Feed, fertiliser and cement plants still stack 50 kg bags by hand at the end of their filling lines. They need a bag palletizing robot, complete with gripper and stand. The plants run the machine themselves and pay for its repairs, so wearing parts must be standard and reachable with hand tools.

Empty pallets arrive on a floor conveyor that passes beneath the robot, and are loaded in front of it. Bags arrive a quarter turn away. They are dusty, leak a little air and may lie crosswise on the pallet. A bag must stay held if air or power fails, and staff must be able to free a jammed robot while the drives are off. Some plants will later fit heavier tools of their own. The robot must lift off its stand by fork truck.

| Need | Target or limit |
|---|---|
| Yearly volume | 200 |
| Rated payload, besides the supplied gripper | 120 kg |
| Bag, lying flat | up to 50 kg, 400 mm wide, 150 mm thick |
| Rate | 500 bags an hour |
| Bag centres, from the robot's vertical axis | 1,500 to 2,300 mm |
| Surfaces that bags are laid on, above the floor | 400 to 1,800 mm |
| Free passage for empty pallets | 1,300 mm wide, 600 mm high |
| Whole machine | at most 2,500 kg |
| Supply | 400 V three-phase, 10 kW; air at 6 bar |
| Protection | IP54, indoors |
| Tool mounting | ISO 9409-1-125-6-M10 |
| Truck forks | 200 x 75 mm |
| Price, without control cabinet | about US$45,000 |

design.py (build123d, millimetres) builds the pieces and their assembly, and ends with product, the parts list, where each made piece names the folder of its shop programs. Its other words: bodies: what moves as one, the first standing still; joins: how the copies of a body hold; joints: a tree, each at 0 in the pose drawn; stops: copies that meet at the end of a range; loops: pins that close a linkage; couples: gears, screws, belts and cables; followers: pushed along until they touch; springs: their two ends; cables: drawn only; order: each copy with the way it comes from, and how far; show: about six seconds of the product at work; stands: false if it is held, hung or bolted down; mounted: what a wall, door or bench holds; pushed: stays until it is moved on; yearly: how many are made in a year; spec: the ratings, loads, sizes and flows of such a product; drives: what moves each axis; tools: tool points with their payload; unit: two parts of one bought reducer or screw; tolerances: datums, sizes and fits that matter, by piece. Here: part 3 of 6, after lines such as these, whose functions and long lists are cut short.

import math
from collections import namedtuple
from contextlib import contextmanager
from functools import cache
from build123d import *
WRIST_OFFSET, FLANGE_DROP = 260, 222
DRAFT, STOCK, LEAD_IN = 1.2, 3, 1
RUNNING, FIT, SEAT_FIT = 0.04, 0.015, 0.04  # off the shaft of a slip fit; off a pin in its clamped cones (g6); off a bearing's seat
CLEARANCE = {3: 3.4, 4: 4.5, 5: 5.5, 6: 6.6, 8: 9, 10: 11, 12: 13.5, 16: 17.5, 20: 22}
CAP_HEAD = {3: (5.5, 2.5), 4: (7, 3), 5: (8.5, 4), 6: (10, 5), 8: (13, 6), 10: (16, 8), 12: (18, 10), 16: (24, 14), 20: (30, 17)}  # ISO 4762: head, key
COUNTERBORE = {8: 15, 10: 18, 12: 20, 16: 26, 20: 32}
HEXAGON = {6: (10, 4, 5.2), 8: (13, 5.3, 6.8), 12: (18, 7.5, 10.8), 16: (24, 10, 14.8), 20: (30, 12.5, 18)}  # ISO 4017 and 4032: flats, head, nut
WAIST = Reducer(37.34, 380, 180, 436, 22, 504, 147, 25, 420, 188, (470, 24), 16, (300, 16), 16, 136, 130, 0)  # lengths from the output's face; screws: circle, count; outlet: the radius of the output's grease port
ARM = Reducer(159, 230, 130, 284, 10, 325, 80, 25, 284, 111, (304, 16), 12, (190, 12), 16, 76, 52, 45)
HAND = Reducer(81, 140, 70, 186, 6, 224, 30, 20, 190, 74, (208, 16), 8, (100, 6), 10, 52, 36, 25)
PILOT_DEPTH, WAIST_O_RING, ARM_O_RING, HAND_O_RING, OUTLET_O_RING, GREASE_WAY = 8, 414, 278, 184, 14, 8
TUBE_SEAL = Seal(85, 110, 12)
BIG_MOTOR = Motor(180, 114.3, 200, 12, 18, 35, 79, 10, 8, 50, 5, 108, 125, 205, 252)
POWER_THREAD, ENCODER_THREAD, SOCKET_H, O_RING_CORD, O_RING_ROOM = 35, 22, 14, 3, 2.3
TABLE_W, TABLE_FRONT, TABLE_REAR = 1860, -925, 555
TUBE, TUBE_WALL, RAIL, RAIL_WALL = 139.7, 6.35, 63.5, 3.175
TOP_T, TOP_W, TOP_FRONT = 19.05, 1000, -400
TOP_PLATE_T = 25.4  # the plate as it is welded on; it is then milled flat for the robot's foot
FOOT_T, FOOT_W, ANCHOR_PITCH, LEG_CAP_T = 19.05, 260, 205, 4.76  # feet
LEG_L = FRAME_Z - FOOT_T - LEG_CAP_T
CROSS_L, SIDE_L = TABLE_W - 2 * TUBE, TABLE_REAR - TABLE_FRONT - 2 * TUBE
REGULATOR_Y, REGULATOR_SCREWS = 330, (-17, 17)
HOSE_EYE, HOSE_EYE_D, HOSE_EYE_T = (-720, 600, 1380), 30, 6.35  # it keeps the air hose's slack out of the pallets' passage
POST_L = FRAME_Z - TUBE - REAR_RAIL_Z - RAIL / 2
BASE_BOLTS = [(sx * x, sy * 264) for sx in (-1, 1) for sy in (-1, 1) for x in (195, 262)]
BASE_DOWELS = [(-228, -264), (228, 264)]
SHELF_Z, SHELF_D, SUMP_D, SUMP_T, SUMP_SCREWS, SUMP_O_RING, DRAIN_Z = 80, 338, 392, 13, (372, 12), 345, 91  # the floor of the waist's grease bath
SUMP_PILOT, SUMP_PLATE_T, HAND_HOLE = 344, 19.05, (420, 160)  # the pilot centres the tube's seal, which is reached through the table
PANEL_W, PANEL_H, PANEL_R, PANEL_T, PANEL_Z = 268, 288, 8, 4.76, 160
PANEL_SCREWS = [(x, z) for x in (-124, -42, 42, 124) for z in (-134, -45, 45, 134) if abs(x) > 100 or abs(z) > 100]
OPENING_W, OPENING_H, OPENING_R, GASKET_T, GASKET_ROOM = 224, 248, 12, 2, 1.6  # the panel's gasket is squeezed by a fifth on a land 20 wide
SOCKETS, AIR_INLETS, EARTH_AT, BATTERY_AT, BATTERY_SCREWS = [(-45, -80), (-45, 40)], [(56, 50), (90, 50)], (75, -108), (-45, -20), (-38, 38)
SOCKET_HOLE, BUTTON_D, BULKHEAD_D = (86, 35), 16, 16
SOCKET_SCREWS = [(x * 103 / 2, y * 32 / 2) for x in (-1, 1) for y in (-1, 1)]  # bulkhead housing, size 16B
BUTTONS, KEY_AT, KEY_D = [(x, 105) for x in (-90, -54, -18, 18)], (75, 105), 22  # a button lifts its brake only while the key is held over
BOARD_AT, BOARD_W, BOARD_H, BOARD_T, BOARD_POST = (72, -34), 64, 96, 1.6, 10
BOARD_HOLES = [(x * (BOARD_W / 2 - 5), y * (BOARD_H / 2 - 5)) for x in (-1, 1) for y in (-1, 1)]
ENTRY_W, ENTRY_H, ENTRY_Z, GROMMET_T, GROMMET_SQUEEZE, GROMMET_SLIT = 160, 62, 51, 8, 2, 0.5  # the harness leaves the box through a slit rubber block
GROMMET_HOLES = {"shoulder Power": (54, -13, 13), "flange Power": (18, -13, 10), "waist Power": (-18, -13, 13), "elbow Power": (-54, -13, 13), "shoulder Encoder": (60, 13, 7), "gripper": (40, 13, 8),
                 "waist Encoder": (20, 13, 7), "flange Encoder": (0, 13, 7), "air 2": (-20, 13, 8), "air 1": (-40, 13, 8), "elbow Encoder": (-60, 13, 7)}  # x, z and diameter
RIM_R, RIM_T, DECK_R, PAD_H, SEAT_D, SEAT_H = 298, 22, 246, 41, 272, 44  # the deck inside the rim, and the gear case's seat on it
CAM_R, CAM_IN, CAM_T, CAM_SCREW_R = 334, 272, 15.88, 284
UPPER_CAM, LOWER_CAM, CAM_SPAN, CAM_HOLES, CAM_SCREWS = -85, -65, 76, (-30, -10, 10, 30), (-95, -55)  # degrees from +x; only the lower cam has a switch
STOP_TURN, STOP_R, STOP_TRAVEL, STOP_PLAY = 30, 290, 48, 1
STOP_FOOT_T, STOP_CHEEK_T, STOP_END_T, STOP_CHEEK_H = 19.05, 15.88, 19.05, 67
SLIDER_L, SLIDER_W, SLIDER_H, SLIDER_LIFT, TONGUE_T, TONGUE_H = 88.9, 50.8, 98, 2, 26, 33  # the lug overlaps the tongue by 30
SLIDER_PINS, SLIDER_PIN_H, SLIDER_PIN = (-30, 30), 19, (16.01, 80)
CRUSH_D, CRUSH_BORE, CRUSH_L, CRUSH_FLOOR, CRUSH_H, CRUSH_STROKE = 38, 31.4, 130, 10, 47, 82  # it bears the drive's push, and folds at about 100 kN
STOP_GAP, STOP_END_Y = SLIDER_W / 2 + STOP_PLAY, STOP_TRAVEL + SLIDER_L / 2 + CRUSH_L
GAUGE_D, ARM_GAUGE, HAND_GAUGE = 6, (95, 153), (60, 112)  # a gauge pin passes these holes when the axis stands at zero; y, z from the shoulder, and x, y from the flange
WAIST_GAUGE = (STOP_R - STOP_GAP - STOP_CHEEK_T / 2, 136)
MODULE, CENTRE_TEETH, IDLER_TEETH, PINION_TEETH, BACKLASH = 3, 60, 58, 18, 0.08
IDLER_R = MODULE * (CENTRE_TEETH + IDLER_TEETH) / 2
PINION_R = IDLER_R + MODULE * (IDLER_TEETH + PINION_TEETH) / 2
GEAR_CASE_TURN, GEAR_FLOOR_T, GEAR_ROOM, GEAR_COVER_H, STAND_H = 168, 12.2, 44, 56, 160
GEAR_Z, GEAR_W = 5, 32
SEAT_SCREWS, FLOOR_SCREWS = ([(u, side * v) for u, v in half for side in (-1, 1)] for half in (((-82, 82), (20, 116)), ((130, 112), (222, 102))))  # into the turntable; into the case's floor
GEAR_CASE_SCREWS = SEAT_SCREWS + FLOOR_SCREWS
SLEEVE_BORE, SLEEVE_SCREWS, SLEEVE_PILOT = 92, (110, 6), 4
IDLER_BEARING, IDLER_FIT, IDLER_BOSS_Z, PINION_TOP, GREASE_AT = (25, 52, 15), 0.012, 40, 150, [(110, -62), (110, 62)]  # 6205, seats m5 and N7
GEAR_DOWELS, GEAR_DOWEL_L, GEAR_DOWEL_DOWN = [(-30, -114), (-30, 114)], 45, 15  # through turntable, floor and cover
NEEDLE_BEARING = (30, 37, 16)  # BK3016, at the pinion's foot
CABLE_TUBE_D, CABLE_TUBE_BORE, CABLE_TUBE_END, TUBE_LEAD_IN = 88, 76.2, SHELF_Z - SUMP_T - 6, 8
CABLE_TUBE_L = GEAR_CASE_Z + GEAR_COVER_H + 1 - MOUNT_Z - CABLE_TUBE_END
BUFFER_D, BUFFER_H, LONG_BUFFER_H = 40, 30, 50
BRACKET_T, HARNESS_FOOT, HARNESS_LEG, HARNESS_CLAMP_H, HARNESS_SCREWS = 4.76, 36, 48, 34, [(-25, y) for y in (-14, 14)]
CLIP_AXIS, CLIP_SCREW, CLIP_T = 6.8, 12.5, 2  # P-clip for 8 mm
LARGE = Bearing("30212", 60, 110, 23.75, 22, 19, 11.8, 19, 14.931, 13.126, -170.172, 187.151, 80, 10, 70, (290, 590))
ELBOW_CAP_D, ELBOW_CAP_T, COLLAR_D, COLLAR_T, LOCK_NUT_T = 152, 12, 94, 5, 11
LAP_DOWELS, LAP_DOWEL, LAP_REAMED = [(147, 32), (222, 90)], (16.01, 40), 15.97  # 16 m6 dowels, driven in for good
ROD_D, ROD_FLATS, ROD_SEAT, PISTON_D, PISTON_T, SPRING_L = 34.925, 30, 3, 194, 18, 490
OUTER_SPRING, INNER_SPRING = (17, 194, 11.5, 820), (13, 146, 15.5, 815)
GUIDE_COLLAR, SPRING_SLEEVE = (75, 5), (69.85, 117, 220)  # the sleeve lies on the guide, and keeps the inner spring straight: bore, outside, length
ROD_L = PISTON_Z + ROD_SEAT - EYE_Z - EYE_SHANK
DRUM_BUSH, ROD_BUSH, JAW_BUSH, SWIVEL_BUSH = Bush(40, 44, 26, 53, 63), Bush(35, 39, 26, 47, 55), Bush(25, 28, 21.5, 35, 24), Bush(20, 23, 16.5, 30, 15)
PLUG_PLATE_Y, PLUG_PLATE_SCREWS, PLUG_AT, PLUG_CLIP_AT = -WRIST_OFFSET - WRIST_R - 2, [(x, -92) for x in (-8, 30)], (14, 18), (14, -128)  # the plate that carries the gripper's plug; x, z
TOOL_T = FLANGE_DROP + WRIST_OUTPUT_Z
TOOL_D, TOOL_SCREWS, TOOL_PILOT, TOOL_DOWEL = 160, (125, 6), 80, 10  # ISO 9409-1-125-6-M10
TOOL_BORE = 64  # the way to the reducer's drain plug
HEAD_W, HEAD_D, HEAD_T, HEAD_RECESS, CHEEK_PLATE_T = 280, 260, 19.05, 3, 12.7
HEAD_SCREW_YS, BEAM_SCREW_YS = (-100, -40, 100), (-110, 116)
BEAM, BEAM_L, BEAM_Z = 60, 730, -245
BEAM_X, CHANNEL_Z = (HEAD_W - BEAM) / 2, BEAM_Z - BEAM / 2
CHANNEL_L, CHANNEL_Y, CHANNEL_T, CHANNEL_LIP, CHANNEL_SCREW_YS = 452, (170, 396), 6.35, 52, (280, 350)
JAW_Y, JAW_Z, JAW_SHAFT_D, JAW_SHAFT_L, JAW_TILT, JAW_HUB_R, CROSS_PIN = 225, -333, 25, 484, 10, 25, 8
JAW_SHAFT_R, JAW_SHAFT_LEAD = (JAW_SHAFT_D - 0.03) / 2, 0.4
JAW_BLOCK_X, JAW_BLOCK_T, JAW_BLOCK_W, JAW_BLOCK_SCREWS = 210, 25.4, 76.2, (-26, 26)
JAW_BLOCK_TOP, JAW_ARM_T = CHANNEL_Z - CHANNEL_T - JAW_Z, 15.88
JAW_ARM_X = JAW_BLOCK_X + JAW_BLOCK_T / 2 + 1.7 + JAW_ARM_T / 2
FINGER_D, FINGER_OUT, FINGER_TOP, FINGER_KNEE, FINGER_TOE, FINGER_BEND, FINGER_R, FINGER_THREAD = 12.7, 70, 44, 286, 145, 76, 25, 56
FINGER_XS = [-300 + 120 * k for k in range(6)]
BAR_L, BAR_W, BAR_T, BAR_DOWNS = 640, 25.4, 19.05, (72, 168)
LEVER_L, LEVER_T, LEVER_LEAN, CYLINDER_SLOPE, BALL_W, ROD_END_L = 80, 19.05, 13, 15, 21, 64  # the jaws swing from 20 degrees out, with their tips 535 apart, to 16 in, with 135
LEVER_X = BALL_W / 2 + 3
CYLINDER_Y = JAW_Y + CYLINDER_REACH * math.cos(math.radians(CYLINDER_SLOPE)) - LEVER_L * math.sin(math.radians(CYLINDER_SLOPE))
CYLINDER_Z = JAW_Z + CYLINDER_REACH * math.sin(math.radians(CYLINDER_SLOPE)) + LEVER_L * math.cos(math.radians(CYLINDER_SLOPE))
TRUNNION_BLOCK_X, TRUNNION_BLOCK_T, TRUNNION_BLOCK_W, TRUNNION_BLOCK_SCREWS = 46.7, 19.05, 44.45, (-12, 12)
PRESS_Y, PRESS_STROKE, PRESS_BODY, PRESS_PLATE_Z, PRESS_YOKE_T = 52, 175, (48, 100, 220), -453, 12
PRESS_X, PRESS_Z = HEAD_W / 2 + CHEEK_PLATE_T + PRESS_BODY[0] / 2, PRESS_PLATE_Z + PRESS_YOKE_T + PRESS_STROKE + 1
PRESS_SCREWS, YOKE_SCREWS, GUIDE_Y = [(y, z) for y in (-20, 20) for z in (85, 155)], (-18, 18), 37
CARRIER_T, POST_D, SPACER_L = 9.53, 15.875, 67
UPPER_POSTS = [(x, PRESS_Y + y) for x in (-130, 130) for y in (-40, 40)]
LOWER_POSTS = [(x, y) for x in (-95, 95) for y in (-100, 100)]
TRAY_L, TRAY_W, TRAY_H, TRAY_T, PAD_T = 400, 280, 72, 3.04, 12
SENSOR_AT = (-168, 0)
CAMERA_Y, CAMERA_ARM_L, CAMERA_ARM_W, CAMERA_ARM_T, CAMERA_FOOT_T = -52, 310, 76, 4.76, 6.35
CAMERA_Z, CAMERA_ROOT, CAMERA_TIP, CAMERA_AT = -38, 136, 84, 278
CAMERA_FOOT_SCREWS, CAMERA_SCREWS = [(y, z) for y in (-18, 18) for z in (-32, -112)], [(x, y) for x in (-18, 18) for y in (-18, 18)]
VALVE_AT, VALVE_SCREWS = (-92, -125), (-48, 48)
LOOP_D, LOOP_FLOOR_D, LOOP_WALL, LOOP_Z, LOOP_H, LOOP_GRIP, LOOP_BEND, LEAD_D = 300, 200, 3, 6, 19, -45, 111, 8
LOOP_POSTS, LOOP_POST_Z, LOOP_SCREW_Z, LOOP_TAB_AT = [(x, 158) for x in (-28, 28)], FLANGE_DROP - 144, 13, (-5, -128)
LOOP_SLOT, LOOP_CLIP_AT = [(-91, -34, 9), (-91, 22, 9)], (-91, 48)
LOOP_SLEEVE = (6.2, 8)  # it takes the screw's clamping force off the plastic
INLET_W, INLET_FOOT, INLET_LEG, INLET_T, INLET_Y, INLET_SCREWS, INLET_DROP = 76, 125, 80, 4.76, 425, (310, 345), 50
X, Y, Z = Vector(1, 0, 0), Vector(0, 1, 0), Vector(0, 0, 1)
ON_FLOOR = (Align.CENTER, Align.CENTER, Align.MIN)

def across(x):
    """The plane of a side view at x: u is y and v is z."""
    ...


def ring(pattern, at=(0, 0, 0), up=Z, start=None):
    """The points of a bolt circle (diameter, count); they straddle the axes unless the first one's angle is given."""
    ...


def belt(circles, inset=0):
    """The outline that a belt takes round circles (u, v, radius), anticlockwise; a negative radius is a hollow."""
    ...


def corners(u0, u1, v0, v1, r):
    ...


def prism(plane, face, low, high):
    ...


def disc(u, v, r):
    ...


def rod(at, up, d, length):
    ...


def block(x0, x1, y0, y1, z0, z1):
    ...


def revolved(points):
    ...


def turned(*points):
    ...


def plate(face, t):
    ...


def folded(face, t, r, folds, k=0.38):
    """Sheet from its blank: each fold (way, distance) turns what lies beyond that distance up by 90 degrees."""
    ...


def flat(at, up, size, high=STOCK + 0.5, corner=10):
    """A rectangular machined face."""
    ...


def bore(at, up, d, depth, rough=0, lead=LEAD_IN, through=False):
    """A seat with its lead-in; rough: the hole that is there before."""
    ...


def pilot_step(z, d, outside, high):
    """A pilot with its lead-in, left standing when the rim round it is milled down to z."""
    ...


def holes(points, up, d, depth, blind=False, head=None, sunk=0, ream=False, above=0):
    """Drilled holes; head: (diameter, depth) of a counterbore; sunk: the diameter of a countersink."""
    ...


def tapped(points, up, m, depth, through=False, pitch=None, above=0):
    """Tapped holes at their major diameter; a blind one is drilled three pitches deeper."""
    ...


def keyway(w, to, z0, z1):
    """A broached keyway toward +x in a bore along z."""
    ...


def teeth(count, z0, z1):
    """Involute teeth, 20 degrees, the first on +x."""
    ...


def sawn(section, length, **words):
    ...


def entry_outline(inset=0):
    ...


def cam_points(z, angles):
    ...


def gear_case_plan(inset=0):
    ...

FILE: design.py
def make_spring_sleeve():
    inside, outside, length = SPRING_SLEEVE
    with BuildPart() as sleeve:
        turned((inside, 0, LEAD_IN), (outside, 0, 1), (outside, length - 20), (outside - 12, length), (inside, length, LEAD_IN))
    return sleeve.part


def make_tool_flange():
    """ISO 9409-1-125-6-M10; the tool's face is z = 0."""
    with BuildPart() as flange:
        turned((TOOL_PILOT, 0, LEAD_IN), (TOOL_D - RUNNING, 0, LEAD_IN), (TOOL_D - RUNNING, TOOL_T, 1), (HAND.pilot + RUNNING, TOOL_T, LEAD_IN), (HAND.pilot + RUNNING, TOOL_T - PILOT_DEPTH),
               (TOOL_BORE, TOOL_T - PILOT_DEPTH), (TOOL_BORE, PILOT_DEPTH), (TOOL_PILOT, PILOT_DEPTH))
        tapped(ring(TOOL_SCREWS, start=0) + ring(HAND.output_screws), -Z, 10, TOOL_T, through=True)
        holes([(0, TOOL_SCREWS[0] / 2, 0)], -Z, TOOL_DOWEL, 12, blind=True, ream=True)
    return flange.part


# ================================================================ the waist's gears, from the floor of their case
# With no tooth grinder in the shop, no tooth is quenched: they are hobbed to size in 42CrMo4 at 30 HRC, whose flanks bear 760 MPa for good, and have 490 at rated torque
def tip_d(count):
    return MODULE * (count + 2)


GEAR_TOP = GEAR_Z + GEAR_W


def make_centre_gear():
    d, seat = tip_d(CENTRE_TEETH), GEAR_Z + SLEEVE_PILOT
    with BuildPart() as gear:
        turned((WAIST.input + RUNNING, GEAR_Z, LEAD_IN), (d, GEAR_Z, 1), (d, GEAR_TOP, 1), (SLEEVE_BORE, GEAR_TOP), (SLEEVE_BORE, seat), (WAIST.input + RUNNING, seat))
        holes(ring(SLEEVE_SCREWS, (0, 0, GEAR_TOP)), Z, CLEARANCE[8], GEAR_TOP - seat, head=(14, 9))
        teeth(CENTRE_TEETH, GEAR_Z, GEAR_TOP)
    return gear.part


def make_idler_gear():
    d, seat, width = tip_d(IDLER_TEETH), IDLER_BEARING[1] - IDLER_FIT, IDLER_BEARING[2]
    with BuildPart() as gear:
        turned((seat, GEAR_Z, LEAD_IN), (d, GEAR_Z, 1), (d, GEAR_TOP, 1), (seat - 6, GEAR_TOP), (seat - 6, GEAR_Z + 2 * width), (seat, GEAR_Z + 2 * width))
        teeth(IDLER_TEETH, GEAR_Z, GEAR_TOP)
    return gear.part


PINION_FLOOR, PINION_SCREW_Z, PINION_FOOT, PINION_JOURNAL = STAND_H - BIG_MOTOR.shaft_l, 60, -13, NEEDLE_BEARING[0] - 0.01

def make_pinion():
    d, bore_d, hub_d = tip_d(PINION_TEETH), BIG_MOTOR.shaft + 0.02, 56
    with BuildPart() as pinion:
        turned((COUNTERBORE[12], PINION_FOOT), (PINION_JOURNAL, PINION_FOOT, LEAD_IN), (PINION_JOURNAL, GEAR_Z), (d, GEAR_Z, 1),
               (d, GEAR_TOP), (44, GEAR_TOP), (44, GEAR_TOP + 24), (hub_d, GEAR_TOP + 24), (hub_d, PINION_TOP, 1), (bore_d, PINION_TOP, LEAD_IN),
               (bore_d, PINION_FLOOR + 6), (bore_d + 8, PINION_FLOOR + 6), (bore_d + 8, PINION_FLOOR + 2), (bore_d, PINION_FLOOR + 2), (bore_d, PINION_FLOOR),
               (CLEARANCE[12], PINION_FLOOR), (CLEARANCE[12], PINION_SCREW_Z), (COUNTERBORE[12], PINION_SCREW_Z))
        keyway(BIG_MOTOR.key_w, BIG_MOTOR.shaft / 2 + 3.3, PINION_FLOOR + 4, PINION_TOP)
        teeth(PINION_TEETH, GEAR_Z, GEAR_TOP)
    return pinion.part


def make_idler_pin():
    d, top = IDLER_BEARING[0], GEAR_Z + 2 * IDLER_BEARING[2]
    with BuildPart() as pin:
        turned((0, -12), (d + 0.04, -12, LEAD_IN), (d + 0.04, 0), (31, 0), (31, GEAR_Z), (d + IDLER_FIT, GEAR_Z), (d + IDLER_FIT, top + 1), (d - RUNNING, top + 2), (d - RUNNING, IDLER_BOSS_Z + 8, LEAD_IN), (0, IDLER_BOSS_Z + 8))
    return pin.part


TUBE_SEAT = CABLE_TUBE_D + 0.07


def make_cable_tube():
    """It hangs from the gear cover, and keeps the harness off the reducer's sleeve and out of the grease. The seal runs on a hard, ground land behind a long taper."""
    land = 28 - CABLE_TUBE_L
    with BuildPart() as tube:
        turned((CABLE_TUBE_BORE, 4, 2), (CABLE_TUBE_D + 6, 4, 1), (CABLE_TUBE_D + 6, 0), (TUBE_SEAT, 0), (TUBE_SEAT, -14), (CABLE_TUBE_D - 0.6, -15), (CABLE_TUBE_D - 0.6, land + 2),
               (TUBE_SEAL.seal, land), (TUBE_SEAL.seal, TUBE_LEAD_IN - CABLE_TUBE_L), (TUBE_SEAL.seal - 4.5, -CABLE_TUBE_L), (CABLE_TUBE_BORE, -CABLE_TUBE_L, 1))
    return tube.part


def make_gear_floor():
    """Ground on both faces. Reducer, turntable, floor and cover are set on each other with liquid gasket."""
    top = lambda points: [(u, v, GEAR_FLOOR_T) for u, v in points]
    with BuildPart() as floor:
        with BuildSketch() as blank:
            add(gear_case_plan())
            with Locations(GEAR_CASE_SCREWS + GEAR_DOWELS):
                Circle(14)
            Circle(WAIST.input / 2 + 12, mode=Mode.SUBTRACT)  # the grease runs down to the reducer
        plate(blank.face(), GEAR_FLOOR_T)
        holes(top(SEAT_SCREWS), Z, CLEARANCE[10], GEAR_FLOOR_T)
        tapped(top(FLOOR_SCREWS), Z, 10, GEAR_FLOOR_T, through=True)
        holes(top([(IDLER_R, 0)]), Z, IDLER_BEARING[0], GEAR_FLOOR_T, ream=True)
        holes(top(GEAR_DOWELS), Z, 10, GEAR_FLOOR_T, ream=True)
        bore((PINION_R, 0, GEAR_FLOOR_T), Z, NEEDLE_BEARING[1] - SEAT_FIT, GEAR_FLOOR_T, lead=0.5, through=True)
    return floor.part


def make_sump_cover():
    """Its pilot and the seal's seat are cut in one set-up."""
    with BuildPart() as cover:
        with BuildSketch() as blank:
            Circle(SUMP_D / 2)
            Circle(TUBE_SEAL.od / 2 - STOCK, mode=Mode.SUBTRACT)
        plate(blank.face(), SUMP_PLATE_T)
        holes(ring(SUMP_SCREWS), -Z, CLEARANCE[8], SUMP_PLATE_T)
        bore((0, 0, 0), -Z, TUBE_SEAL.od, SUMP_PLATE_T, TUBE_SEAL.od - 2 * STOCK, through=True)
        pilot_step(SUMP_T, SUMP_PILOT - 0.2, SUMP_D, SUMP_PLATE_T - SUMP_T)
    return cover.part


# ================================================================ balancer
def make_piston_rod():
    with BuildPart() as bar:
        sawn(disc(0, 0, ROD_D / 2), ROD_L, type="round", d=ROD_D)
        for end in (Z, -Z):
            tapped([end * ROD_L / 2], end, 20, 56)
        for side in (X, -X):
            flat(side * ROD_FLATS / 2 + Z * (16 - ROD_L / 2), side, (50, 22))  # for the spanner
    return bar.part


def coil_spring(wire, outside, *_):
    with BuildPart() as spring:
        Cylinder(outside / 2, SPRING_L, align=ON_FLOOR)
        Cylinder(outside / 2 - wire, SPRING_L, align=ON_FLOOR, mode=Mode.SUBTRACT)
    return spring.part


def make_outer_spring():
    return coil_spring(*OUTER_SPRING)


def make_inner_spring():
    return coil_spring(*INNER_SPRING)


# ================================================================ table
def square_tube(side, wall, length):
    with BuildSketch() as section:
        RectangleRounded(side, side, 2 * wall)
        RectangleRounded(side - 2 * wall, side - 2 * wall, wall, mode=Mode.SUBTRACT)
    with BuildPart() as tube:
        sawn(section.face(), length, type="box", w=side, h=side, wall=wall, r=2 * wall)
    return tube.part


def make_leg():
    return square_tube(TUBE, TUBE_WALL, LEG_L)


def make_cross_beam():
    return square_tube(TUBE, TUBE_WALL, CROSS_L)


SIDE_Y = (TABLE_FRONT + TABLE_REAR) / 2


def make_side_beam():
    with BuildPart() as beam:
        add(square_tube(TUBE, TUBE_WALL, SIDE_L))
        tapped([(-TUBE / 2, 0, REGULATOR_Y - SIDE_Y + y) for y in REGULATOR_SCREWS], -X, 5, TUBE_WALL, through=True)
    return beam.part


def make_side_rail():
    return square_tube(RAIL, RAIL_WALL, SIDE_L)


def make_rear_rail():
    return square_tube(RAIL, RAIL_WALL, CROSS_L)


def make_rail_post():
    return square_tube(RAIL, RAIL_WALL, POST_L)


def make_foot():
    with BuildPart() as foot:
        with BuildSketch() as blank:
            RectangleRounded(FOOT_W, FOOT_W, 12)
            with GridLocations(ANCHOR_PITCH, ANCHOR_PITCH, 2, 2):
                Circle(CLEARANCE[20] / 2, mode=Mode.SUBTRACT)  # for M20 floor anchors
        plate(blank.face(), FOOT_T)
    return foot.part


def make_leg_cap():
    with BuildPart() as cap:
        plate(belt(corners(-TUBE / 2, TUBE / 2, -TUBE / 2, TUBE / 2, 2 * TUBE_WALL)), LEG_CAP_T)
    return cap.part


def make_hose_eye():
    """The air hose slides through it; its edge at y = 0 is welded to the rear beam."""
    reach = HOSE_EYE[1] - TABLE_REAR
    with BuildPart() as eye:
        plate(belt(corners(-25, 25, 0, reach + 25, 5)) - disc(0, reach, HOSE_EYE_D / 2), HOSE_EYE_T)
        chamfer(eye.edges().filter_by(GeomType.CIRCLE).sort_by(SortBy.LENGTH)[-2:], 1.5)
    return eye.part


def make_top_plate():
    hand_hole = belt([(side * (HAND_HOLE[0] - HAND_HOLE[1]) / 2, 0, HAND_HOLE[1] / 2) for side in (1, -1)])
    with BuildPart() as top:
        plate(belt(corners(-TOP_W / 2, TOP_W / 2, TOP_FRONT, TABLE_REAR - 2 * TUBE_WALL, 12)) - hand_hole, TOP_PLATE_T)
        flat((0, 0, TOP_T), Z, (TABLE_W, 2 * TABLE_REAR), high=TOP_PLATE_T - TOP_T)
        holes([(x, y, TOP_T) for x, y in BASE_BOLTS], Z, CLEARANCE[20], TOP_T)
        holes([(x, y, TOP_T) for x, y in BASE_DOWELS], Z, 12, TOP_T, ream=True)
    return top.part


# ================================================================ plates on the base and the turntable
def make_zone_cam():
    with BuildPart() as cam:
        with BuildSketch() as blank:
            Circle(CAM_R)
            Circle(CAM_IN, mode=Mode.SUBTRACT)
            Polygon((0, 0), *[Vector(2 * CAM_R, 0).rotate(Axis.Z, side * CAM_SPAN / 2) for side in (-1, 1)], align=None, mode=Mode.INTERSECT)
            fillet(blank.vertices(), 6)
        plate(blank.face(), CAM_T)
        holes(cam_points(CAM_T, CAM_HOLES), Z, CLEARANCE[8], CAM_T)
    return cam.part


STOP_SCREWS = [p for p in ring(WAIST.case_screws) if p.X > 180]
STOP_HALF = 178


def waist_collar(gap=0):
    """The low collar of the waist reducer's case, scalloped round its screws."""
    return disc(0, 0, WAIST.case_screws[0] / 2 - 3 + gap) - [disc(p.X, p.Y, 15 - gap) for p in ring(WAIST.case_screws)]


def make_stop_foot():
    """It lies on the waist reducer's flange, under six of its screws. Its inner corners are cut back to clear the connector box."""
    reach, end = STOP_R + STOP_GAP + STOP_CHEEK_T + 2, STOP_END_Y + STOP_END_T - 8
    half = [(reach, end, 8), (STOP_R + STOP_GAP, end, 8), (268, STOP_HALF + 10, -10), (174, STOP_HALF - 8, 8), (140, 130, 8)]
    with BuildPart() as foot:
        with BuildSketch() as blank:
            add(belt(half + [(u, -v, r) for u, v, r in half[::-1]]))
            add(waist_collar(1), mode=Mode.SUBTRACT)
            with Locations(STOP_SCREWS):
                Circle(CLEARANCE[WAIST.case_m] / 2, mode=Mode.SUBTRACT)
        plate(blank.face(), STOP_FOOT_T)
    return foot.part


def make_stop_cheek():
    with BuildPart() as cheek:
        with BuildSketch() as blank:
            Rectangle(2 * (STOP_END_Y + STOP_END_T), STOP_CHEEK_H, align=(Align.CENTER, Align.MIN))
            with Locations((0, SLIDER_PIN_H + 0.15)):
                SlotCenterToCenter(2 * (SLIDER_PINS[1] + STOP_TRAVEL + CRUSH_STROKE), 16.4, mode=Mode.SUBTRACT)
        plate(blank.face(), STOP_CHEEK_T)
        holes([(WAIST_GAUGE[1], STOP_CHEEK_H, STOP_CHEEK_T / 2)], Y, GAUGE_D, 14, blind=True, ream=True)
    return cheek.part


def make_stop_end():
    with BuildPart() as end:
        plate(Pos(0, STOP_CHEEK_H / 2) * Face.make_rect(2 * STOP_GAP, STOP_CHEEK_H), STOP_END_T)
        holes([(0, CRUSH_H, STOP_END_T)], Z, CLEARANCE[6], STOP_END_T, sunk=2.24 * 6)
    return end.part


def make_stop_slider():
    """Flat bar along z; it slides along x."""
    shoulder = (SLIDER_L - TONGUE_T) / 2 + 4
    with BuildPart() as slider:
        sawn(Face.make_rect(SLIDER_L, SLIDER_W), SLIDER_H, type="rect", w=SLIDER_L, h=SLIDER_W)
        for side in (1, -1):
            flat((side * (TONGUE_T + shoulder) / 2, 0, SLIDER_H / 2 - TONGUE_H), Z, (shoulder, SLIDER_W + 24), high=TONGUE_H + 0.5)
        holes([(x, SLIDER_W / 2, SLIDER_PIN_H - SLIDER_LIFT - SLIDER_H / 2) for x in SLIDER_PINS], Y, LAP_REAMED, SLIDER_W, ream=True)
    return slider.part


def make_crush_buffer():
    """It is renewed after a blow."""
    with BuildPart() as cup:
        turned((0, 0), (CRUSH_D, 0, 0.5), (CRUSH_D, CRUSH_L, 0.5), (CRUSH_BORE, CRUSH_L, 0.5), (CRUSH_BORE, CRUSH_FLOOR), (0, CRUSH_FLOOR))
        tapped([(0, 0, 0)], -Z, 6, CRUSH_FLOOR, through=True)
    return cup.part


def about(centre, offsets):
    return [(centre[0] + u, centre[1] + v) for u, v in offsets]


def make_connector_panel():
    """Its outside is z = PANEL_T."""
    with BuildPart() as panel:
        with BuildSketch() as blank:
            RectangleRounded(PANEL_W, PANEL_H, PANEL_R)
            with Locations(SOCKETS):
                RectangleRounded(*SOCKET_HOLE, 3, mode=Mode.SUBTRACT)
            for points, d in ((PANEL_SCREWS, CLEARANCE[6]), (BUTTONS, BUTTON_D + 0.3), ([KEY_AT], KEY_D + 0.3), (AIR_INLETS, BULKHEAD_D + 0.3)):
                with Locations(points):
                    Circle(d / 2, mode=Mode.SUBTRACT)
        plate(blank.face(), PANEL_T)
        for points, m in (([p for at in SOCKETS for p in about(at, SOCKET_SCREWS)] + about(BATTERY_AT, [(u, 0) for u in BATTERY_SCREWS]), 4), (about(BOARD_AT, BOARD_HOLES), 3), ([EARTH_AT], 6)):
            tapped([(u, v, PANEL_T) for u, v in points], Z, m, PANEL_T, through=True)
    return panel.part


def make_panel_gasket():
    with BuildPart() as gasket:
        with BuildSketch() as blank:
            RectangleRounded(PANEL_W, PANEL_H, PANEL_R)
            RectangleRounded(OPENING_W, OPENING_H, OPENING_R, mode=Mode.SUBTRACT)
            with Locations(PANEL_SCREWS):
                Circle(CLEARANCE[6] / 2, mode=Mode.SUBTRACT)
        plate(blank.face(), GASKET_T)
    return gasket.part


def make_cable_grommet():
    """The finished leads are laid in through the slits. Squeezed into the box's wall, it seals the harness and takes its pull."""
    with BuildPart() as grommet:
        with BuildSketch() as blank:
            add(entry_outline(-GROMMET_SQUEEZE))
            for x, z, d in GROMMET_HOLES.values():
                with Locations((x, z)):
                    Circle(d / 2, mode=Mode.SUBTRACT)
                    Rectangle(GROMMET_SLIT, ENTRY_H, align=(Align.CENTER, Align.MIN if z > 0 else Align.MAX), mode=Mode.SUBTRACT)
        plate(blank.face(), GROMMET_T)
    return grommet.part


def make_brake_board():
    with BuildPart() as board:
        with BuildSketch():
            Rectangle(BOARD_W, BOARD_H)
            with Locations(BOARD_HOLES):
                Circle(1.6, mode=Mode.SUBTRACT)
        extrude(amount=BOARD_T)
    return board.part


# ================================================================ gripper
def flange_length(height, t):
    """What a flange of that outside height adds to the flat base, at a bend radius of one thickness."""
    return math.pi / 2 * 1.38 * t + height - 2 * t


def make_harness_bracket():
    """It lies on its foot; the outside of its leg is x = 0."""
    bend = -2 * BRACKET_T
    with BuildPart() as bracket:
        with BuildSketch() as blank:
            add(belt(corners(-HARNESS_FOOT, bend + flange_length(HARNESS_LEG, BRACKET_T), -24, 24, 6)))
            with Locations([*HARNESS_SCREWS, (bend + flange_length(HARNESS_CLAMP_H, BRACKET_T), 0)]):
                Circle(CLEARANCE[6] / 2, mode=Mode.SUBTRACT)
        folded(blank.face(), BRACKET_T, BRACKET_T, [(X, bend)])
    return bracket.part


def make_plug_plate():
    """x and y are the wrist's x and z; its front is z = BRACKET_T."""
    with BuildPart() as sheet:
        with BuildSketch() as blank:
            add(belt([(*PLUG_AT, 24), (-14, -86, 8), (-8, -134, 8), (34, -134, 8), (36, -86, 8)]))
            for points, d in ((PLUG_PLATE_SCREWS, CLEARANCE[6]), ([PLUG_AT], BUTTON_D + 0.3)):
                with Locations(points):
                    Circle(d / 2, mode=Mode.SUBTRACT)
        plate(blank.face(), BRACKET_T)
        tapped([(PLUG_CLIP_AT[0] + CLIP_SCREW, PLUG_CLIP_AT[1], BRACKET_T), (*LOOP_TAB_AT, BRACKET_T)], Z, 5, BRACKET_T, through=True)
    return sheet.part


def make_lead_tray():
    """About the tool flange's face. Its lip keeps the lead down, and a rib pinches the lead's fixed end to the wall."""
    floor, top, outside = LOOP_Z + LOOP_WALL, LOOP_Z + LOOP_H, LOOP_D + 2 * LOOP_WALL
    (tab_x, tab_z), wall, front = (LOOP_TAB_AT[0], LOOP_TAB_AT[1] + FLANGE_DROP), -outside / 2, PLUG_PLATE_Y + WRIST_OFFSET - BRACKET_T
    rib = LOOP_D / 2 - LEAD_D + 0.2
    with BuildPart() as tray:
        add(revolved([(LOOP_FLOOR_D, LOOP_Z), (outside, LOOP_Z, 0.5), (outside, top), (LOOP_D - 8, top), (LOOP_D - 8, top - 1), (LOOP_D, top - 6), (LOOP_D, floor), (LOOP_FLOOR_D + 20, floor), (LOOP_FLOOR_D, LOOP_Z + 1)]))
        with BuildSketch(Plane.XZ.rotated((0, 0, LOOP_GRIP))):
            with Locations((rib, floor)):
                Rectangle(LOOP_WALL, LEAD_D, align=(Align.MAX, Align.MIN))
        revolve(axis=Axis.Z, revolution_arc=12)
        add([rod((x, y, LOOP_Z), Z, 18, LOOP_POST_Z - LOOP_Z) for x, y in LOOP_POSTS])
        with BuildSketch(across(tab_x)):
            Polygon((wall - 5, LOOP_Z), (wall + 2, LOOP_Z), (wall + 2, top - 1), (front, tab_z - 16), (front, tab_z + 8), (front - 6, tab_z + 8), (front - 6, tab_z - 12), (wall - 5, top), align=None)
        extrude(amount=9, both=True)
        holes([(x, y, LOOP_Z) for x, y in LOOP_POSTS], -Z, LOOP_SLEEVE[1] + 0.3, LOOP_POST_Z - LOOP_Z, head=(13, LOOP_SCREW_Z - LOOP_Z))
        holes([(tab_x, front - 6, tab_z)], -Y, CLEARANCE[5], 6)
    return tray.part


def make_head_plate():
    with BuildPart() as head:
        plate(belt(corners(-HEAD_W / 2, HEAD_W / 2, -HEAD_D / 2, HEAD_D / 2, 3)) - [disc(0, 0, TOOL_BORE / 2), belt(LOOP_SLOT)], HEAD_T)
        bore((0, 0, HEAD_T), Z, TOOL_D + 0.15, HEAD_RECESS, TOOL_BORE, lead=0.5)
        holes(ring(TOOL_SCREWS, (0, 0, HEAD_T - HEAD_RECESS), start=0), Z, CLEARANCE[10], HEAD_T - HEAD_RECESS)
        holes([(0, TOOL_SCREWS[0] / 2, HEAD_T - HEAD_RECESS)], Z, TOOL_DOWEL, HEAD_T - HEAD_RECESS, ream=True)
        holes([(*HAND_GAUGE, HEAD_T)], Z, GAUGE_D, HEAD_T, ream=True)
        tapped([(LOOP_CLIP_AT[0] - CLIP_SCREW, LOOP_CLIP_AT[1], 0)], -Z, 5, 11)
        for side in (X, -X):
            tapped([side * HEAD_W / 2 + (0, y, HEAD_T / 2) for y in HEAD_SCREW_YS], side, 8, 22)
    return head.part


HEAD_Z = HEAD_RECESS - HEAD_T / 2


def make_side_plate():
    """x is the gripper's y, and y its z. Both sides are drilled alike."""
    with BuildPart() as side:
        plate(belt(corners(-HEAD_D / 2, HEAD_D / 2, CHANNEL_Z, HEAD_RECESS, 5)), CHEEK_PLATE_T)
        top = lambda points: [(u, v, CHEEK_PLATE_T) for u, v in points]
        holes(top([(y, HEAD_Z) for y in HEAD_SCREW_YS] + [(y, BEAM_Z) for y in BEAM_SCREW_YS]), Z, CLEARANCE[8], CHEEK_PLATE_T)
        tapped(top(about((PRESS_Y, PRESS_Z), PRESS_SCREWS)), Z, 8, CHEEK_PLATE_T, through=True)
        tapped(top(about((CAMERA_Y, CAMERA_Z), CAMERA_FOOT_SCREWS) + about(VALVE_AT, [(0, v) for v in VALVE_SCREWS])), Z, 6, CHEEK_PLATE_T, through=True)
    return side.part


SLOT_LIP, SLOT_DEPTH = 4.5, 12.2  # slot 8


def make_gripper_beam():
    h = BEAM / 2
    slot = [(h, 4.1), (h - SLOT_LIP, 4.1), (h - SLOT_LIP, 10), (h - 8, 10), (h - SLOT_DEPTH, 5.8)]
    quarter = [(h, 2 - h), *[(u, -v) for u, v in slot], *slot[::-1], (h, h - 2)]
    turn = lambda points, k: [tuple(round(c, 3) for c in Vector(p).rotate(Axis.Z, 90 * k))[:2] for p in points]
    rim = [p for k in range(4) for p in turn(quarter, k)]
    hollows = [turn([(14, 14), (h - 3, 14), (h - 3, h - 3), (14, h - 3)], k) for k in range(4)] + [[(11, -11), (11, 11), (-11, 11), (-11, -11)]]
    with BuildSketch() as section:
        Polygon(*rim, align=None)
        for hollow in hollows:
            Polygon(*hollow, align=None, mode=Mode.SUBTRACT)
    with BuildPart() as beam:
        sawn(section.face(), BEAM_L, type="polygon", outline=rim, holes=hollows)
    return beam.part


CHANNEL_MIDDLE = sum(CHANNEL_Y) / 2


def make_jaw_channel():
    """It lies on its back, about its middle; the outer lip is +y."""
    half = (CHANNEL_Y[1] - CHANNEL_Y[0]) / 2 - 2 * CHANNEL_T
    pairs = lambda x, y, offsets: [(side * x, y + v - CHANNEL_MIDDLE) for side in (-1, 1) for v in offsets]
    with BuildPart() as channel:
        with BuildSketch() as blank:
            Rectangle(CHANNEL_L, 2 * (half + flange_length(CHANNEL_LIP, CHANNEL_T)))
            with Locations(pairs(BEAM_X, 0, CHANNEL_SCREW_YS) + pairs(TRUNNION_BLOCK_X + TRUNNION_BLOCK_T / 2, CYLINDER_Y, TRUNNION_BLOCK_SCREWS)):
                Circle(CLEARANCE[8] / 2, mode=Mode.SUBTRACT)
            with Locations(pairs(JAW_BLOCK_X, JAW_Y, JAW_BLOCK_SCREWS)):
                Circle(CLEARANCE[10] / 2, mode=Mode.SUBTRACT)
            add(belt(corners(-38, 38, -half - 80, 14, 8)), mode=Mode.SUBTRACT)  # the lever swings through web and inner lip
        folded(blank.face(), CHANNEL_T, CHANNEL_T, [(Y, half), (-Y, half)])
    return channel.part


def make_jaw_block():
    """Flat bar along z; the shaft lies along y."""
    length = JAW_BLOCK_TOP + JAW_HUB_R
    with BuildPart() as bar:
        sawn(Face.make_rect(JAW_BLOCK_W, JAW_BLOCK_T), length, type="rect", w=JAW_BLOCK_W, h=JAW_BLOCK_T)
        bore((0, JAW_BLOCK_T / 2, JAW_HUB_R - length / 2), Y, JAW_BUSH.od, JAW_BLOCK_T, through=True)
        tapped([(x, 0, length / 2) for x in JAW_BLOCK_SCREWS], Z, 10, 24)
    return bar.part


SWIVEL_H = CYLINDER_Z - CHANNEL_Z


def make_swivel_block():
    length = SWIVEL_H + 20
    with BuildPart() as bar:
        sawn(Face.make_rect(TRUNNION_BLOCK_W, TRUNNION_BLOCK_T), length, type="rect", w=TRUNNION_BLOCK_W, h=TRUNNION_BLOCK_T)
        holes([(0, TRUNNION_BLOCK_T / 2, SWIVEL_H - length / 2)], Y, SWIVEL_BUSH.od, TRUNNION_BLOCK_T, ream=True, sunk=SWIVEL_BUSH.od + 1)
        tapped([(x, 0, -length / 2) for x in TRUNNION_BLOCK_SCREWS], -Z, 8, 22)
    return bar.part


CROSS_PIN_XS = (-JAW_ARM_X, LEVER_X + LEVER_T / 2, JAW_ARM_X)


def make_jaw_shaft():
    with BuildPart() as shaft:
        sawn(disc(0, 0, JAW_SHAFT_R), JAW_SHAFT_L, type="round", d=25.4)
        chamfer(shaft.edges().filter_by(GeomType.CIRCLE), JAW_SHAFT_LEAD)
        holes([(JAW_SHAFT_D / 2 + 0.2, 0, z) for z in CROSS_PIN_XS], X, CROSS_PIN, JAW_SHAFT_D + 0.4, ream=True)
    return shaft.part


def pinned_hub(t):
    holes([(0, 0, t)], Z, JAW_SHAFT_D, t, ream=True, sunk=JAW_SHAFT_D + 1)
    holes([(-JAW_HUB_R - 3, 0, t / 2)], -X, CROSS_PIN, 3 * JAW_HUB_R, ream=True)


BAR_FACE = FINGER_OUT - BAR_W / 2


def make_jaw_arm():
    """x points outward and y up."""
    low = -BAR_DOWNS[1] - 6
    with BuildPart() as arm:
        with BuildSketch() as blank:
            add(belt([(0, 0, JAW_HUB_R), (-8, -62, 14), (-6, -120, -30), (BAR_FACE - 22, low, 10), (BAR_FACE - 8, low - 2, 8), (BAR_FACE - 44, -34, 44)]))
            add(belt([(14, -46, 15), (10, -62, 13), (20, -70, 9)]), mode=Mode.SUBTRACT)
        plate(blank.face(), JAW_ARM_T)
        pinned_hub(JAW_ARM_T)
        tapped([(BAR_FACE, -v, JAW_ARM_T / 2) for v in BAR_DOWNS], X, 8, 18)
    return arm.part


LEVER_TIP = Vector(0, LEVER_L).rotate(Axis.Z, LEVER_LEAN)


def make_jaw_lever():
    with BuildPart() as lever:
        plate(belt([(0, 0, JAW_HUB_R), (LEVER_TIP.X, LEVER_TIP.Y, 17)]), LEVER_T)
        pinned_hub(LEVER_T)
        tapped([LEVER_TIP + Z * LEVER_T], Z, 16, LEVER_T, through=True)
    return lever.part


def make_finger_bar():
    """Along z; the fingers pass along y."""
    with BuildPart() as bar:
        sawn(Face.make_rect(BAR_W, BAR_T), BAR_L, type="rect", w=BAR_W, h=BAR_T)
        holes([(0, BAR_T / 2, z) for z in FINGER_XS], Y, FINGER_D + 0.3, BAR_T)
        holes([(BAR_W / 2, 0, z) for z in (-JAW_ARM_X, JAW_ARM_X)], X, CLEARANCE[8], BAR_W)
    return bar.part


FINGER_TANGENT = FINGER_R * math.tan(math.radians(FINGER_BEND / 2))
FINGER_SHANK, FINGER_TIP = FINGER_KNEE - FINGER_TOP - FINGER_TANGENT, FINGER_TOE - FINGER_TANGENT


def make_finger():
    """It hangs from its threaded end, and its toe points to -y."""
    with BuildPart() as finger:
        with BuildLine(Plane.YZ) as path:
            shank = Line((0, 0), (0, -FINGER_SHANK))
            knee = CenterArc((-FINGER_R, -FINGER_SHANK), FINGER_R, 0, -FINGER_BEND)
            PolarLine(knee @ 1, FINGER_TIP, -90 - FINGER_BEND)
        with BuildSketch():
            Circle(FINGER_D / 2)
        sweep(path=path.wire())
        with Locations(Z * -FINGER_THREAD):
            add(make_ring(12, 14, FINGER_THREAD), mode=Mode.SUBTRACT)  # M12
        chamfer([edge for face in finger.faces().filter_by(GeomType.PLANE).sort_by(SortBy.AREA)[-2:] for edge in face.edges()], 1)
    return finger.part


def drilled_plate(face, points, sunk=()):
    with BuildPart() as sheet:
        plate(face, CARRIER_T)
        holes([(x, y, CARRIER_T) for x, y in points], Z, CLEARANCE[8], CARRIER_T)
        if sunk:
            holes([(x, y, CARRIER_T) for x, y in sunk], Z, CLEARANCE[8], CARRIER_T, sunk=2.24 * 8)
    return sheet.part


YOKE_POINTS = [(side * PRESS_X, PRESS_Y + y) for side in (-1, 1) for y in YOKE_SCREWS]


def make_carrier_plate():
    return drilled_plate(belt(corners(-PRESS_X - 26, PRESS_X + 26, PRESS_Y - 56, PRESS_Y + 56, 8)), YOKE_POINTS, UPPER_POSTS)  # sunk, as it rises to 3 under the beams


def make_middle_plate():
    return drilled_plate(belt(corners(-148, 148, -116, 116, 8)), UPPER_POSTS + LOWER_POSTS)


def make_post():
    with BuildPart() as post:
        sawn(disc(0, 0, POST_D / 2), SPACER_L, type="round", d=POST_D)
        for end in (Z, -Z):
            tapped([end * SPACER_L / 2], end, 8, 22)
    return post.part


def make_press_tray():
    hx, hy, flange = TRAY_L / 2 - 2 * TRAY_T, TRAY_W / 2 - 2 * TRAY_T, flange_length(TRAY_H, TRAY_T)
    with BuildPart() as tray:
        with BuildSketch() as blank:
            Rectangle(2 * (hx + flange), 2 * hy)
            Rectangle(2 * hx, 2 * (hy + flange))
            with Locations(LOWER_POSTS):
                Circle(CLEARANCE[8] / 2, mode=Mode.SUBTRACT)
            with Locations(SENSOR_AT):
                Circle(9.2, mode=Mode.SUBTRACT)
        folded(blank.face(), TRAY_T, TRAY_T, [(X, hx), (-X, hx), (Y, hy), (-Y, hy)])
    return tray.part


def make_press_pad():
    with BuildPart() as pad:
        with BuildSketch() as blank:
            RectangleRounded(TRAY_L, TRAY_W, 6)
            with Locations(LOWER_POSTS):
                Circle(8, mode=Mode.SUBTRACT)
            with Locations(SENSOR_AT):
                Circle(17, mode=Mode.SUBTRACT)
        plate(blank.face(), PAD_T)
    return pad.part


def make_camera_deck():
    with BuildPart() as deck:
        with BuildSketch() as blank:
            Rectangle(CAMERA_ARM_L, CAMERA_ARM_W, align=(Align.MIN, Align.CENTER))
            with Locations(about((CAMERA_AT, 0), CAMERA_SCREWS)):
                Circle(2.5, mode=Mode.SUBTRACT)
        plate(blank.face(), CAMERA_ARM_T)
    return deck.part

def make_camera_web():
    with BuildPart() as web:
        with BuildSketch() as blank:
            Polygon((0, -CAMERA_ARM_T), (0, -CAMERA_ROOT), (54, -CAMERA_ROOT), (160, -CAMERA_TIP), (CAMERA_ARM_L, -CAMERA_TIP), (CAMERA_ARM_L, -CAMERA_ARM_T), align=None)
        plate(blank.face(), CAMERA_ARM_T)
    return web.part


def make_camera_foot():
    with BuildPart() as foot:
        with BuildSketch() as blank:
            add(belt(corners(-CAMERA_ARM_W / 2 - 5, CAMERA_ARM_W / 2 + 5, -CAMERA_ROOT - 5, 5, 5)))
            with Locations(CAMERA_FOOT_SCREWS):
                Circle(CLEARANCE[6] / 2, mode=Mode.SUBTRACT)
        plate(blank.face(), CAMERA_FOOT_T)
    return foot.part


def make_inlet_bracket():
    """It lies on its back; x runs along the beam to the outside of its leg."""
    bend = -2 * INLET_T
    with BuildPart() as bracket:
        with BuildSketch() as blank:
            add(belt(corners(-INLET_FOOT, bend + flange_length(INLET_LEG, INLET_T), -INLET_W / 2, INLET_W / 2, 6)))
            with Locations([(y - INLET_Y, 0) for y in INLET_SCREWS]):
                Circle(CLEARANCE[8] / 2, mode=Mode.SUBTRACT)
            with Locations((bend + flange_length(INLET_DROP, INLET_T), 0)):
                Circle(BULKHEAD_D / 2 + 0.15, mode=Mode.SUBTRACT)
        folded(blank.face(), INLET_T, INLET_T, [(X, bend)])
    return bracket.part


# ================================================================ standard parts
def socket(af, top, depth):
    add(Pos(0, 0, top - depth) * Solid.extrude(hexagon(af), Z * depth), mode=Mode.SUBTRACT)


def hexagon(af):
    return Face(Wire.make_polygon([Vector(af / math.sqrt(3), 0).rotate(Axis.Z, 60 * k) for k in range(6)]))


def hexagon_head(af, height):
    return Solid.extrude(hexagon(af), Z * height) & revolved([(0, 0), (af, 0), (1.16 * af, 0.046 * af), (1.16 * af, height - 0.046 * af), (af, height), (0, height)]).solid()


def make_cap_screw(m, length):
    head, key = CAP_HEAD[m]
    with BuildPart() as screw:
        add(revolved([(0, -length), (m, -length, 0.6), (m, 0), (head, 0), (head, m, 0.09 * m), (0, m)]))
        socket(key, m, 0.55 * m)
    return screw.part


def make_countersunk_screw(m, length):
    with BuildPart() as screw:
        add(revolved([(0, -length), (m, -length, 0.1 * m), (m, -0.62 * m), (2.24 * m, 0), (0, 0)]))
        socket({6: 4, 8: 5, 10: 6}[m], 0, 0.44 * m)
    return screw.part


def make_button_screw(m, length):
    with BuildPart() as screw:
        with BuildSketch(Plane.XZ):
            with BuildLine():
                Polyline((0.45 * m, 0.55 * m), (0, 0.55 * m), (0, -length), (m / 2 - 0.6, -length), (m / 2, 0.6 - length), (m / 2, 0), (0.875 * m, 0), (0.875 * m, 0.1 * m))
                RadiusArc((0.875 * m, 0.1 * m), (0.45 * m, 0.55 * m), -m)
            make_face()
        revolve(axis=Axis.Z)
        socket(5, 0.55 * m, 0.33 * m)
    return screw.part


def make_hexagon_bolt(m, length):
    with BuildPart() as bolt:
        add([hexagon_head(*HEXAGON[m][:2]), revolved([(0, -length), (m, -length, 0.6), (m, 0), (0, 0)])])
    return bolt.part


def make_nut(m, height=None):
    with BuildPart() as nut:
        add(hexagon_head(HEXAGON[m][0], height or HEXAGON[m][2]))
        Cylinder(m / 2, 4 * m, mode=Mode.SUBTRACT)
    return nut.part


def make_ring(inside, outside, t):
    """A washer, or one ring of a ball bearing."""
    with BuildPart() as part:
        Cylinder(outside / 2, t, align=ON_FLOOR)
        Cylinder(inside / 2, t, align=ON_FLOOR, mode=Mode.SUBTRACT)
    return part.part


def make_dowel(d, length):
    with BuildPart() as dowel:
        Cylinder(d / 2, length, align=ON_FLOOR)
        chamfer(dowel.edges().filter_by(GeomType.CIRCLE), 0.1 * d)
    return dowel.part


def make_spring_pin(d, length):
    """ISO 8752, as it sits in its hole."""
    with BuildPart() as pin:
        add(revolved([(d - 3, 0), (d, 0, 0.8), (d, length, 0.8), (d - 3, length)]))
        add(block(0, d, -0.3, 0.3, 0, length), mode=Mode.SUBTRACT)
    return pin.part


def make_stud(m, length):
    with BuildPart() as stud:
        add(revolved([(0, -length), (m, -length, 0.6), (m, 0, 0.6), (0, 0)]))
    return stud.part


def make_o_ring(inside):
    with BuildPart() as seal:
        Torus((inside + O_RING_CORD) / 2, O_RING_CORD / 2)
    return seal.part


def make_key(motor):
    with BuildPart() as key:
        with BuildSketch():
            SlotOverall(motor.key_l, motor.key_w)
        extrude(amount=motor.key_h)
        chamfer(key.edges().filter_by(Plane.XY), 0.4)
    return key.part


def make_taper_plug():
    with BuildPart() as plug:
        add(revolved([(0, -10), (12, -10, 1), (12, 0), (0, 0)]))
        socket(6, 0, 5)
    return plug.part


def make_needle_bearing():
    """Its open end is z = 0."""
    inside, outside, width = NEEDLE_BEARING
    with BuildPart() as cup:
        add(revolved([(0, -width), (outside, -width, 0.8), (outside, 0, 0.4), (inside + 0.03, 0), (inside + 0.03, 1.2 - width), (0, 1.2 - width)]))
    return cup.part


def make_hole_plug(d):
    rib = d + 1.4
    with BuildPart() as plug:
        add(revolved([(d - 6, -10), (rib, -10, 1), (rib, 0), (d + 5, 0), (d + 5, 2, 1), (0, 2), (0, 0), (d - 6, 0)]))
    return plug.part


def make_screw_plug():
    with BuildPart() as plug:
        add(revolved([(0, -12), (12, -12, 1), (12, -2.25), (9.6, -2.25), (9.6, 0), (17, 0), (17, 3, 0.4), (0, 3)]))
        socket(6, 3, 7)
    return plug.part


def make_taper_cup(bearing):
    """Its back is z = 0."""
    across_at = lambda z: 2 * (0.04 + (z - bearing.apex) * math.tan(math.radians(bearing.angle)))
    with BuildPart() as cup:
        add(revolved([(across_at(0), 0), (bearing.od, 0, 0.6), (bearing.od, bearing.cup), (across_at(bearing.cup), bearing.cup)]))
    return cup.part


def make_taper_cone(bearing):
    """The inner ring with its rollers; its back is z = t."""
    half, lean = math.radians(bearing.angle - bearing.lean), math.radians(bearing.lean)
    low, high, long = bearing.t - 0.87 * bearing.b, bearing.t - 0.19 * bearing.b, 0.68 * bearing.b
    d_low, d_high = (2 * ((z - bearing.apex) * math.tan(lean - half) + 0.2) for z in (low, high))
    with BuildPart() as cone:
        add(revolved([(bearing.bore, bearing.t - bearing.b), (d_low + 0.24 * bearing.roller, bearing.t - bearing.b), (d_low + 0.24 * bearing.roller, low), (d_low, low), (d_high, high),
                      (d_high + 0.7 * bearing.roller, high), (d_high + 0.7 * bearing.roller, bearing.t), (bearing.bore, bearing.t, 0.6)]))
        with Locations([Rot(0, 0, 360 * k / bearing.rollers) * Pos(0, 0, bearing.apex) * Rot(0, bearing.lean, 0) * Pos(0, 0, bearing.reach) for k in range(bearing.rollers)]):
            Cone((bearing.reach - long / 2) * math.tan(half), (bearing.reach + long / 2) * math.tan(half), long)
    return cone.part


def make_shaft_seal(bearing):
    """Its closed face is z = 0, and its lip points to the bearing."""
    d, h, w = bearing.seal, bearing.od - bearing.seal, bearing.seal_w
    shell = [(0.93, 0), (1, 0.1), (1, 0.9), (0.93, 1), (0.76, 1), (0.72, 0.95), (0.72, 0.28)]
    lip = [(0.3, 0.28), (0.25, 0.42), (0.36, 0.6), (0.36, 0.88), (0.23, 0.95), (-0.02, 0.72), (0.205, 0.28), (0.22, 0)]
    with BuildPart() as seal:
        add(revolved([(d + a * h, b * w) for a, b in shell] + [(d + 2 * a * w, b * w) for a, b in lip]))
    return seal.part


def make_lock_nut():
    """KM12."""
    with BuildPart() as nut:
        add(revolved([(LARGE.bore, 0), (73, 0), (80, 2), (80, LOCK_NUT_T), (LARGE.bore, LOCK_NUT_T)]))
        with PolarLocations(40, 4):
            Box(6, 7, 3 * LOCK_NUT_T, mode=Mode.SUBTRACT)
    return nut.part


def make_bush(bush):
    """The flange stands on z = 0."""
    wall = (bush.od - bush.bore) / 2
    with BuildPart() as part:
        add(revolved([(bush.bore, wall - bush.length), (bush.od, wall - bush.length, 0.3), (bush.od, 0), (bush.flange, 0), (bush.flange, wall), (bush.bore, wall, 0.5 * wall)]))
    return part.part


def make_slot_nut():
    with BuildPart() as nut:
        with BuildSketch(Plane.YZ.offset(-8)):
            side = [(3.9, 1.2), (3.9, 0), (6.75, 0), (6.75, -4), (4.35, -6.4)]
            Polygon(*side, *[(-u, v) for u, v in side[::-1]], align=None)
        extrude(amount=22, dir=X)
        Cylinder(4, 30, mode=Mode.SUBTRACT)
    return nut.part


def make_buffer(height, d=BUFFER_D, stud=(10, 16)):
    m, length = stud
    with BuildPart() as buffer:
        add(revolved([(0, -length), (m, -length, 0.6), (m, 0), (d, 0), (d - 4, height), (0, height)]))
        fillet(buffer.edges().group_by(Axis.Z)[-1], 6)
    return buffer.part


# ================================================================ reducers: the output's face is z = 0, and the motor lies toward +z
def main_bearings(reducer):
    """Outside diameter and the two places of the angular-contact pair, which is 14 wide."""
    return reducer.output + 22, (reducer.body_from + 4, reducer.length - 22)


def input_span(reducer):
    return (-SEAT_H - GEAR_FLOOR_T - GEAR_Z - SLEEVE_PILOT, reducer.length - 4) if reducer is WAIST else (44, 129) if reducer is ARM else (29, 90)


def grease_port(reducer):
    return Vector(reducer.outlet, 0, 1 - PILOT_DEPTH)


def make_reducer_case(reducer):
    top, (seat, places) = reducer.seat + reducer.flange_t, main_bearings(reducer)
    with BuildPart() as case:
        add(revolved([(reducer.output + 1, reducer.body_from), (reducer.body - RUNNING, reducer.body_from, 2), (reducer.body - RUNNING, reducer.seat), (reducer.flange, reducer.seat, 1), (reducer.flange, top, 1),
                      (reducer.spigot - RUNNING, top), (reducer.spigot - RUNNING, reducer.length, 0.5), (reducer.output + 1, reducer.length)]))
        if reducer is WAIST:
            add(prism(Plane.XY, waist_collar() - disc(0, 0, reducer.body / 2 - 1), reducer.seat - 14, reducer.seat))
        add([rod(Z * z, Z, seat, 14) for z in places], mode=Mode.SUBTRACT)
        holes(ring(reducer.case_screws, Z * top), Z, CLEARANCE[reducer.case_m], reducer.flange_t)
    return case.part


def make_reducer_bearing(reducer):
    seat = main_bearings(reducer)[0]
    with BuildPart() as bearing:
        add(revolved([(reducer.output - 8, 0, 1), (seat, 0, 1), (seat, 14, 1), (reducer.output - 8, 14, 1)]))
    return bearing.part


def make_reducer_output(reducer):
    """The carrier of the cycloidal discs, bolted through from the far side."""
    end, pilot = reducer.length - 3, reducer.pilot - RUNNING
    centre = [(reducer.input + 0.1, 1 - PILOT_DEPTH)] if reducer is WAIST else [(reducer.input + 0.1, input_span(reducer)[0] - 0.2), (0, input_span(reducer)[0] - 0.2), (0, 1 - PILOT_DEPTH)]
    with BuildPart() as output:
        add(revolved([(pilot, 1 - PILOT_DEPTH, LEAD_IN), (pilot, 0), (reducer.output, 0, 1), (reducer.output, end, 1), (reducer.input + 0.1, end), *centre]))
        with Locations([Z * (z - 0.03) for z in main_bearings(reducer)[1]]):
            add(make_ring(reducer.output - 8.06, reducer.output + 2, 14.06), mode=Mode.SUBTRACT)  # the bearings' seats
        holes(ring(reducer.output_screws, Z * end), Z, CLEARANCE[reducer.output_m], end, head=(COUNTERBORE[reducer.output_m], end - reducer.grip))
        if reducer.outlet:
            holes([(reducer.outlet, 0, end)], Z, GREASE_WAY, end + PILOT_DEPTH)
            tapped([grease_port(reducer)], -Z, 12, 13, pitch=1.5)
    return output.part


def make_reducer_input(reducer, motor=None):
    start, end = input_span(reducer)
    with BuildPart() as shaft:
        if motor:
            add(revolved([(0, start), (reducer.input, start, 1), (reducer.input, end, 1), (motor.shaft + 0.02, end, LEAD_IN), (motor.shaft + 0.02, start + 15.9), (0, start + 15.9)]))
            keyway(motor.key_w, motor.shaft / 2 + motor.key_h - motor.key_depth + 0.3, start + 15.9, end)
        else:
            add(revolved([(SLEEVE_BORE, start), (reducer.input, start, LEAD_IN), (reducer.input, end), (SLEEVE_BORE, end)]))
            tapped(ring(SLEEVE_SCREWS, Z * start), -Z, 8, 20)
    return shaft.part


# ================================================================ servo motors: the flange's face is z = 0, and the sockets lie toward +x
def motor_rooms(motor):
    """Diameter and ends of the stator's room and of the brake's."""
    stator = -motor.flange_t - 6
    return (motor.side - 30, stator - motor.stack, stator), (motor.side - 50, 8 - motor.frame_l, stator - motor.stack - 8)


def encoder_d(motor):
    return round(0.66 * motor.side)


def power_socket_at(motor):
    return Vector(motor.side / 2 + 6, 0, 34 - motor.frame_l)


def encoder_socket_at(motor):
    return Vector(encoder_d(motor) / 2 + 8, 0, -(motor.frame_l + motor.length) / 2)


def socket_on(at, d):
    add(block(at.X - 16, at.X, -d / 2 - 3, d / 2 + 3, at.Z - d / 2 - 3, at.Z + d / 2 + 3))
    add(rod(at, X, d, SOCKET_H))
    add(rod(at + X * 2, X, d - 6, SOCKET_H), mode=Mode.SUBTRACT)


def make_motor_frame(motor):
    half, corner = motor.side / 2, motor.circle / math.sqrt(8) - 0.9 * motor.screw - 3
    with BuildPart() as frame:
        with BuildSketch():
            RectangleRounded(motor.side, motor.side, 0.09 * motor.side)
        extrude(amount=-motor.flange_t)
        with BuildSketch(Plane.XY.offset(-motor.flange_t)) as section:
            Rectangle(motor.side - 2, motor.side - 2)
            with GridLocations(2 * corner + half, 2 * corner + half, 2, 2):
                RectangleRounded(half, half, 1.2 * motor.screw, mode=Mode.SUBTRACT)  # room for the key
        extrude(amount=motor.flange_t - motor.frame_l)
        add(revolved([(0, 0), (motor.spigot - RUNNING, 0), (motor.spigot - RUNNING, 6, 0.6), (0, 6)]))
        for d, z0, z1 in motor_rooms(motor):
            add(prism(Plane.XY.offset(z1), belt(corners(-half - 2, half + 2, -half - 2, half + 2, 4)) - belt(corners(2 - half, half - 2, 2 - half, half - 2, 4)), -1, 0.5), mode=Mode.SUBTRACT)  # seam
        socket_on(power_socket_at(motor), POWER_THREAD)
        add([rod(Z * z0, Z, d, z1 - z0) for d, z0, z1 in motor_rooms(motor)], mode=Mode.SUBTRACT)
        Cylinder((motor.shaft + 5.06) / 2, 3 * motor.length, mode=Mode.SUBTRACT)  # its two ball bearings
        holes(ring((motor.circle, 4)), Z, CLEARANCE[motor.screw], motor.flange_t)
    return frame.part


def make_motor_stator(motor):
    d, z0, z1 = motor_rooms(motor)[0]
    with BuildPart() as stator:
        add(revolved([(motor.rotor + 1.5, z0 + 16), (motor.rotor + 8, z0 + 16), (motor.rotor + 8, z0, 4), (d - 8, z0, 4), (d - 8, z0 + 16), (d, z0 + 16),
                      (d, z1 - 16), (d - 8, z1 - 16), (d - 8, z1, 4), (motor.rotor + 8, z1, 4), (motor.rotor + 8, z1 - 16), (motor.rotor + 1.5, z1 - 16)]))
    return stator.part


def key_at(motor):
    return motor.shaft_l - motor.key_l / 2 - 6
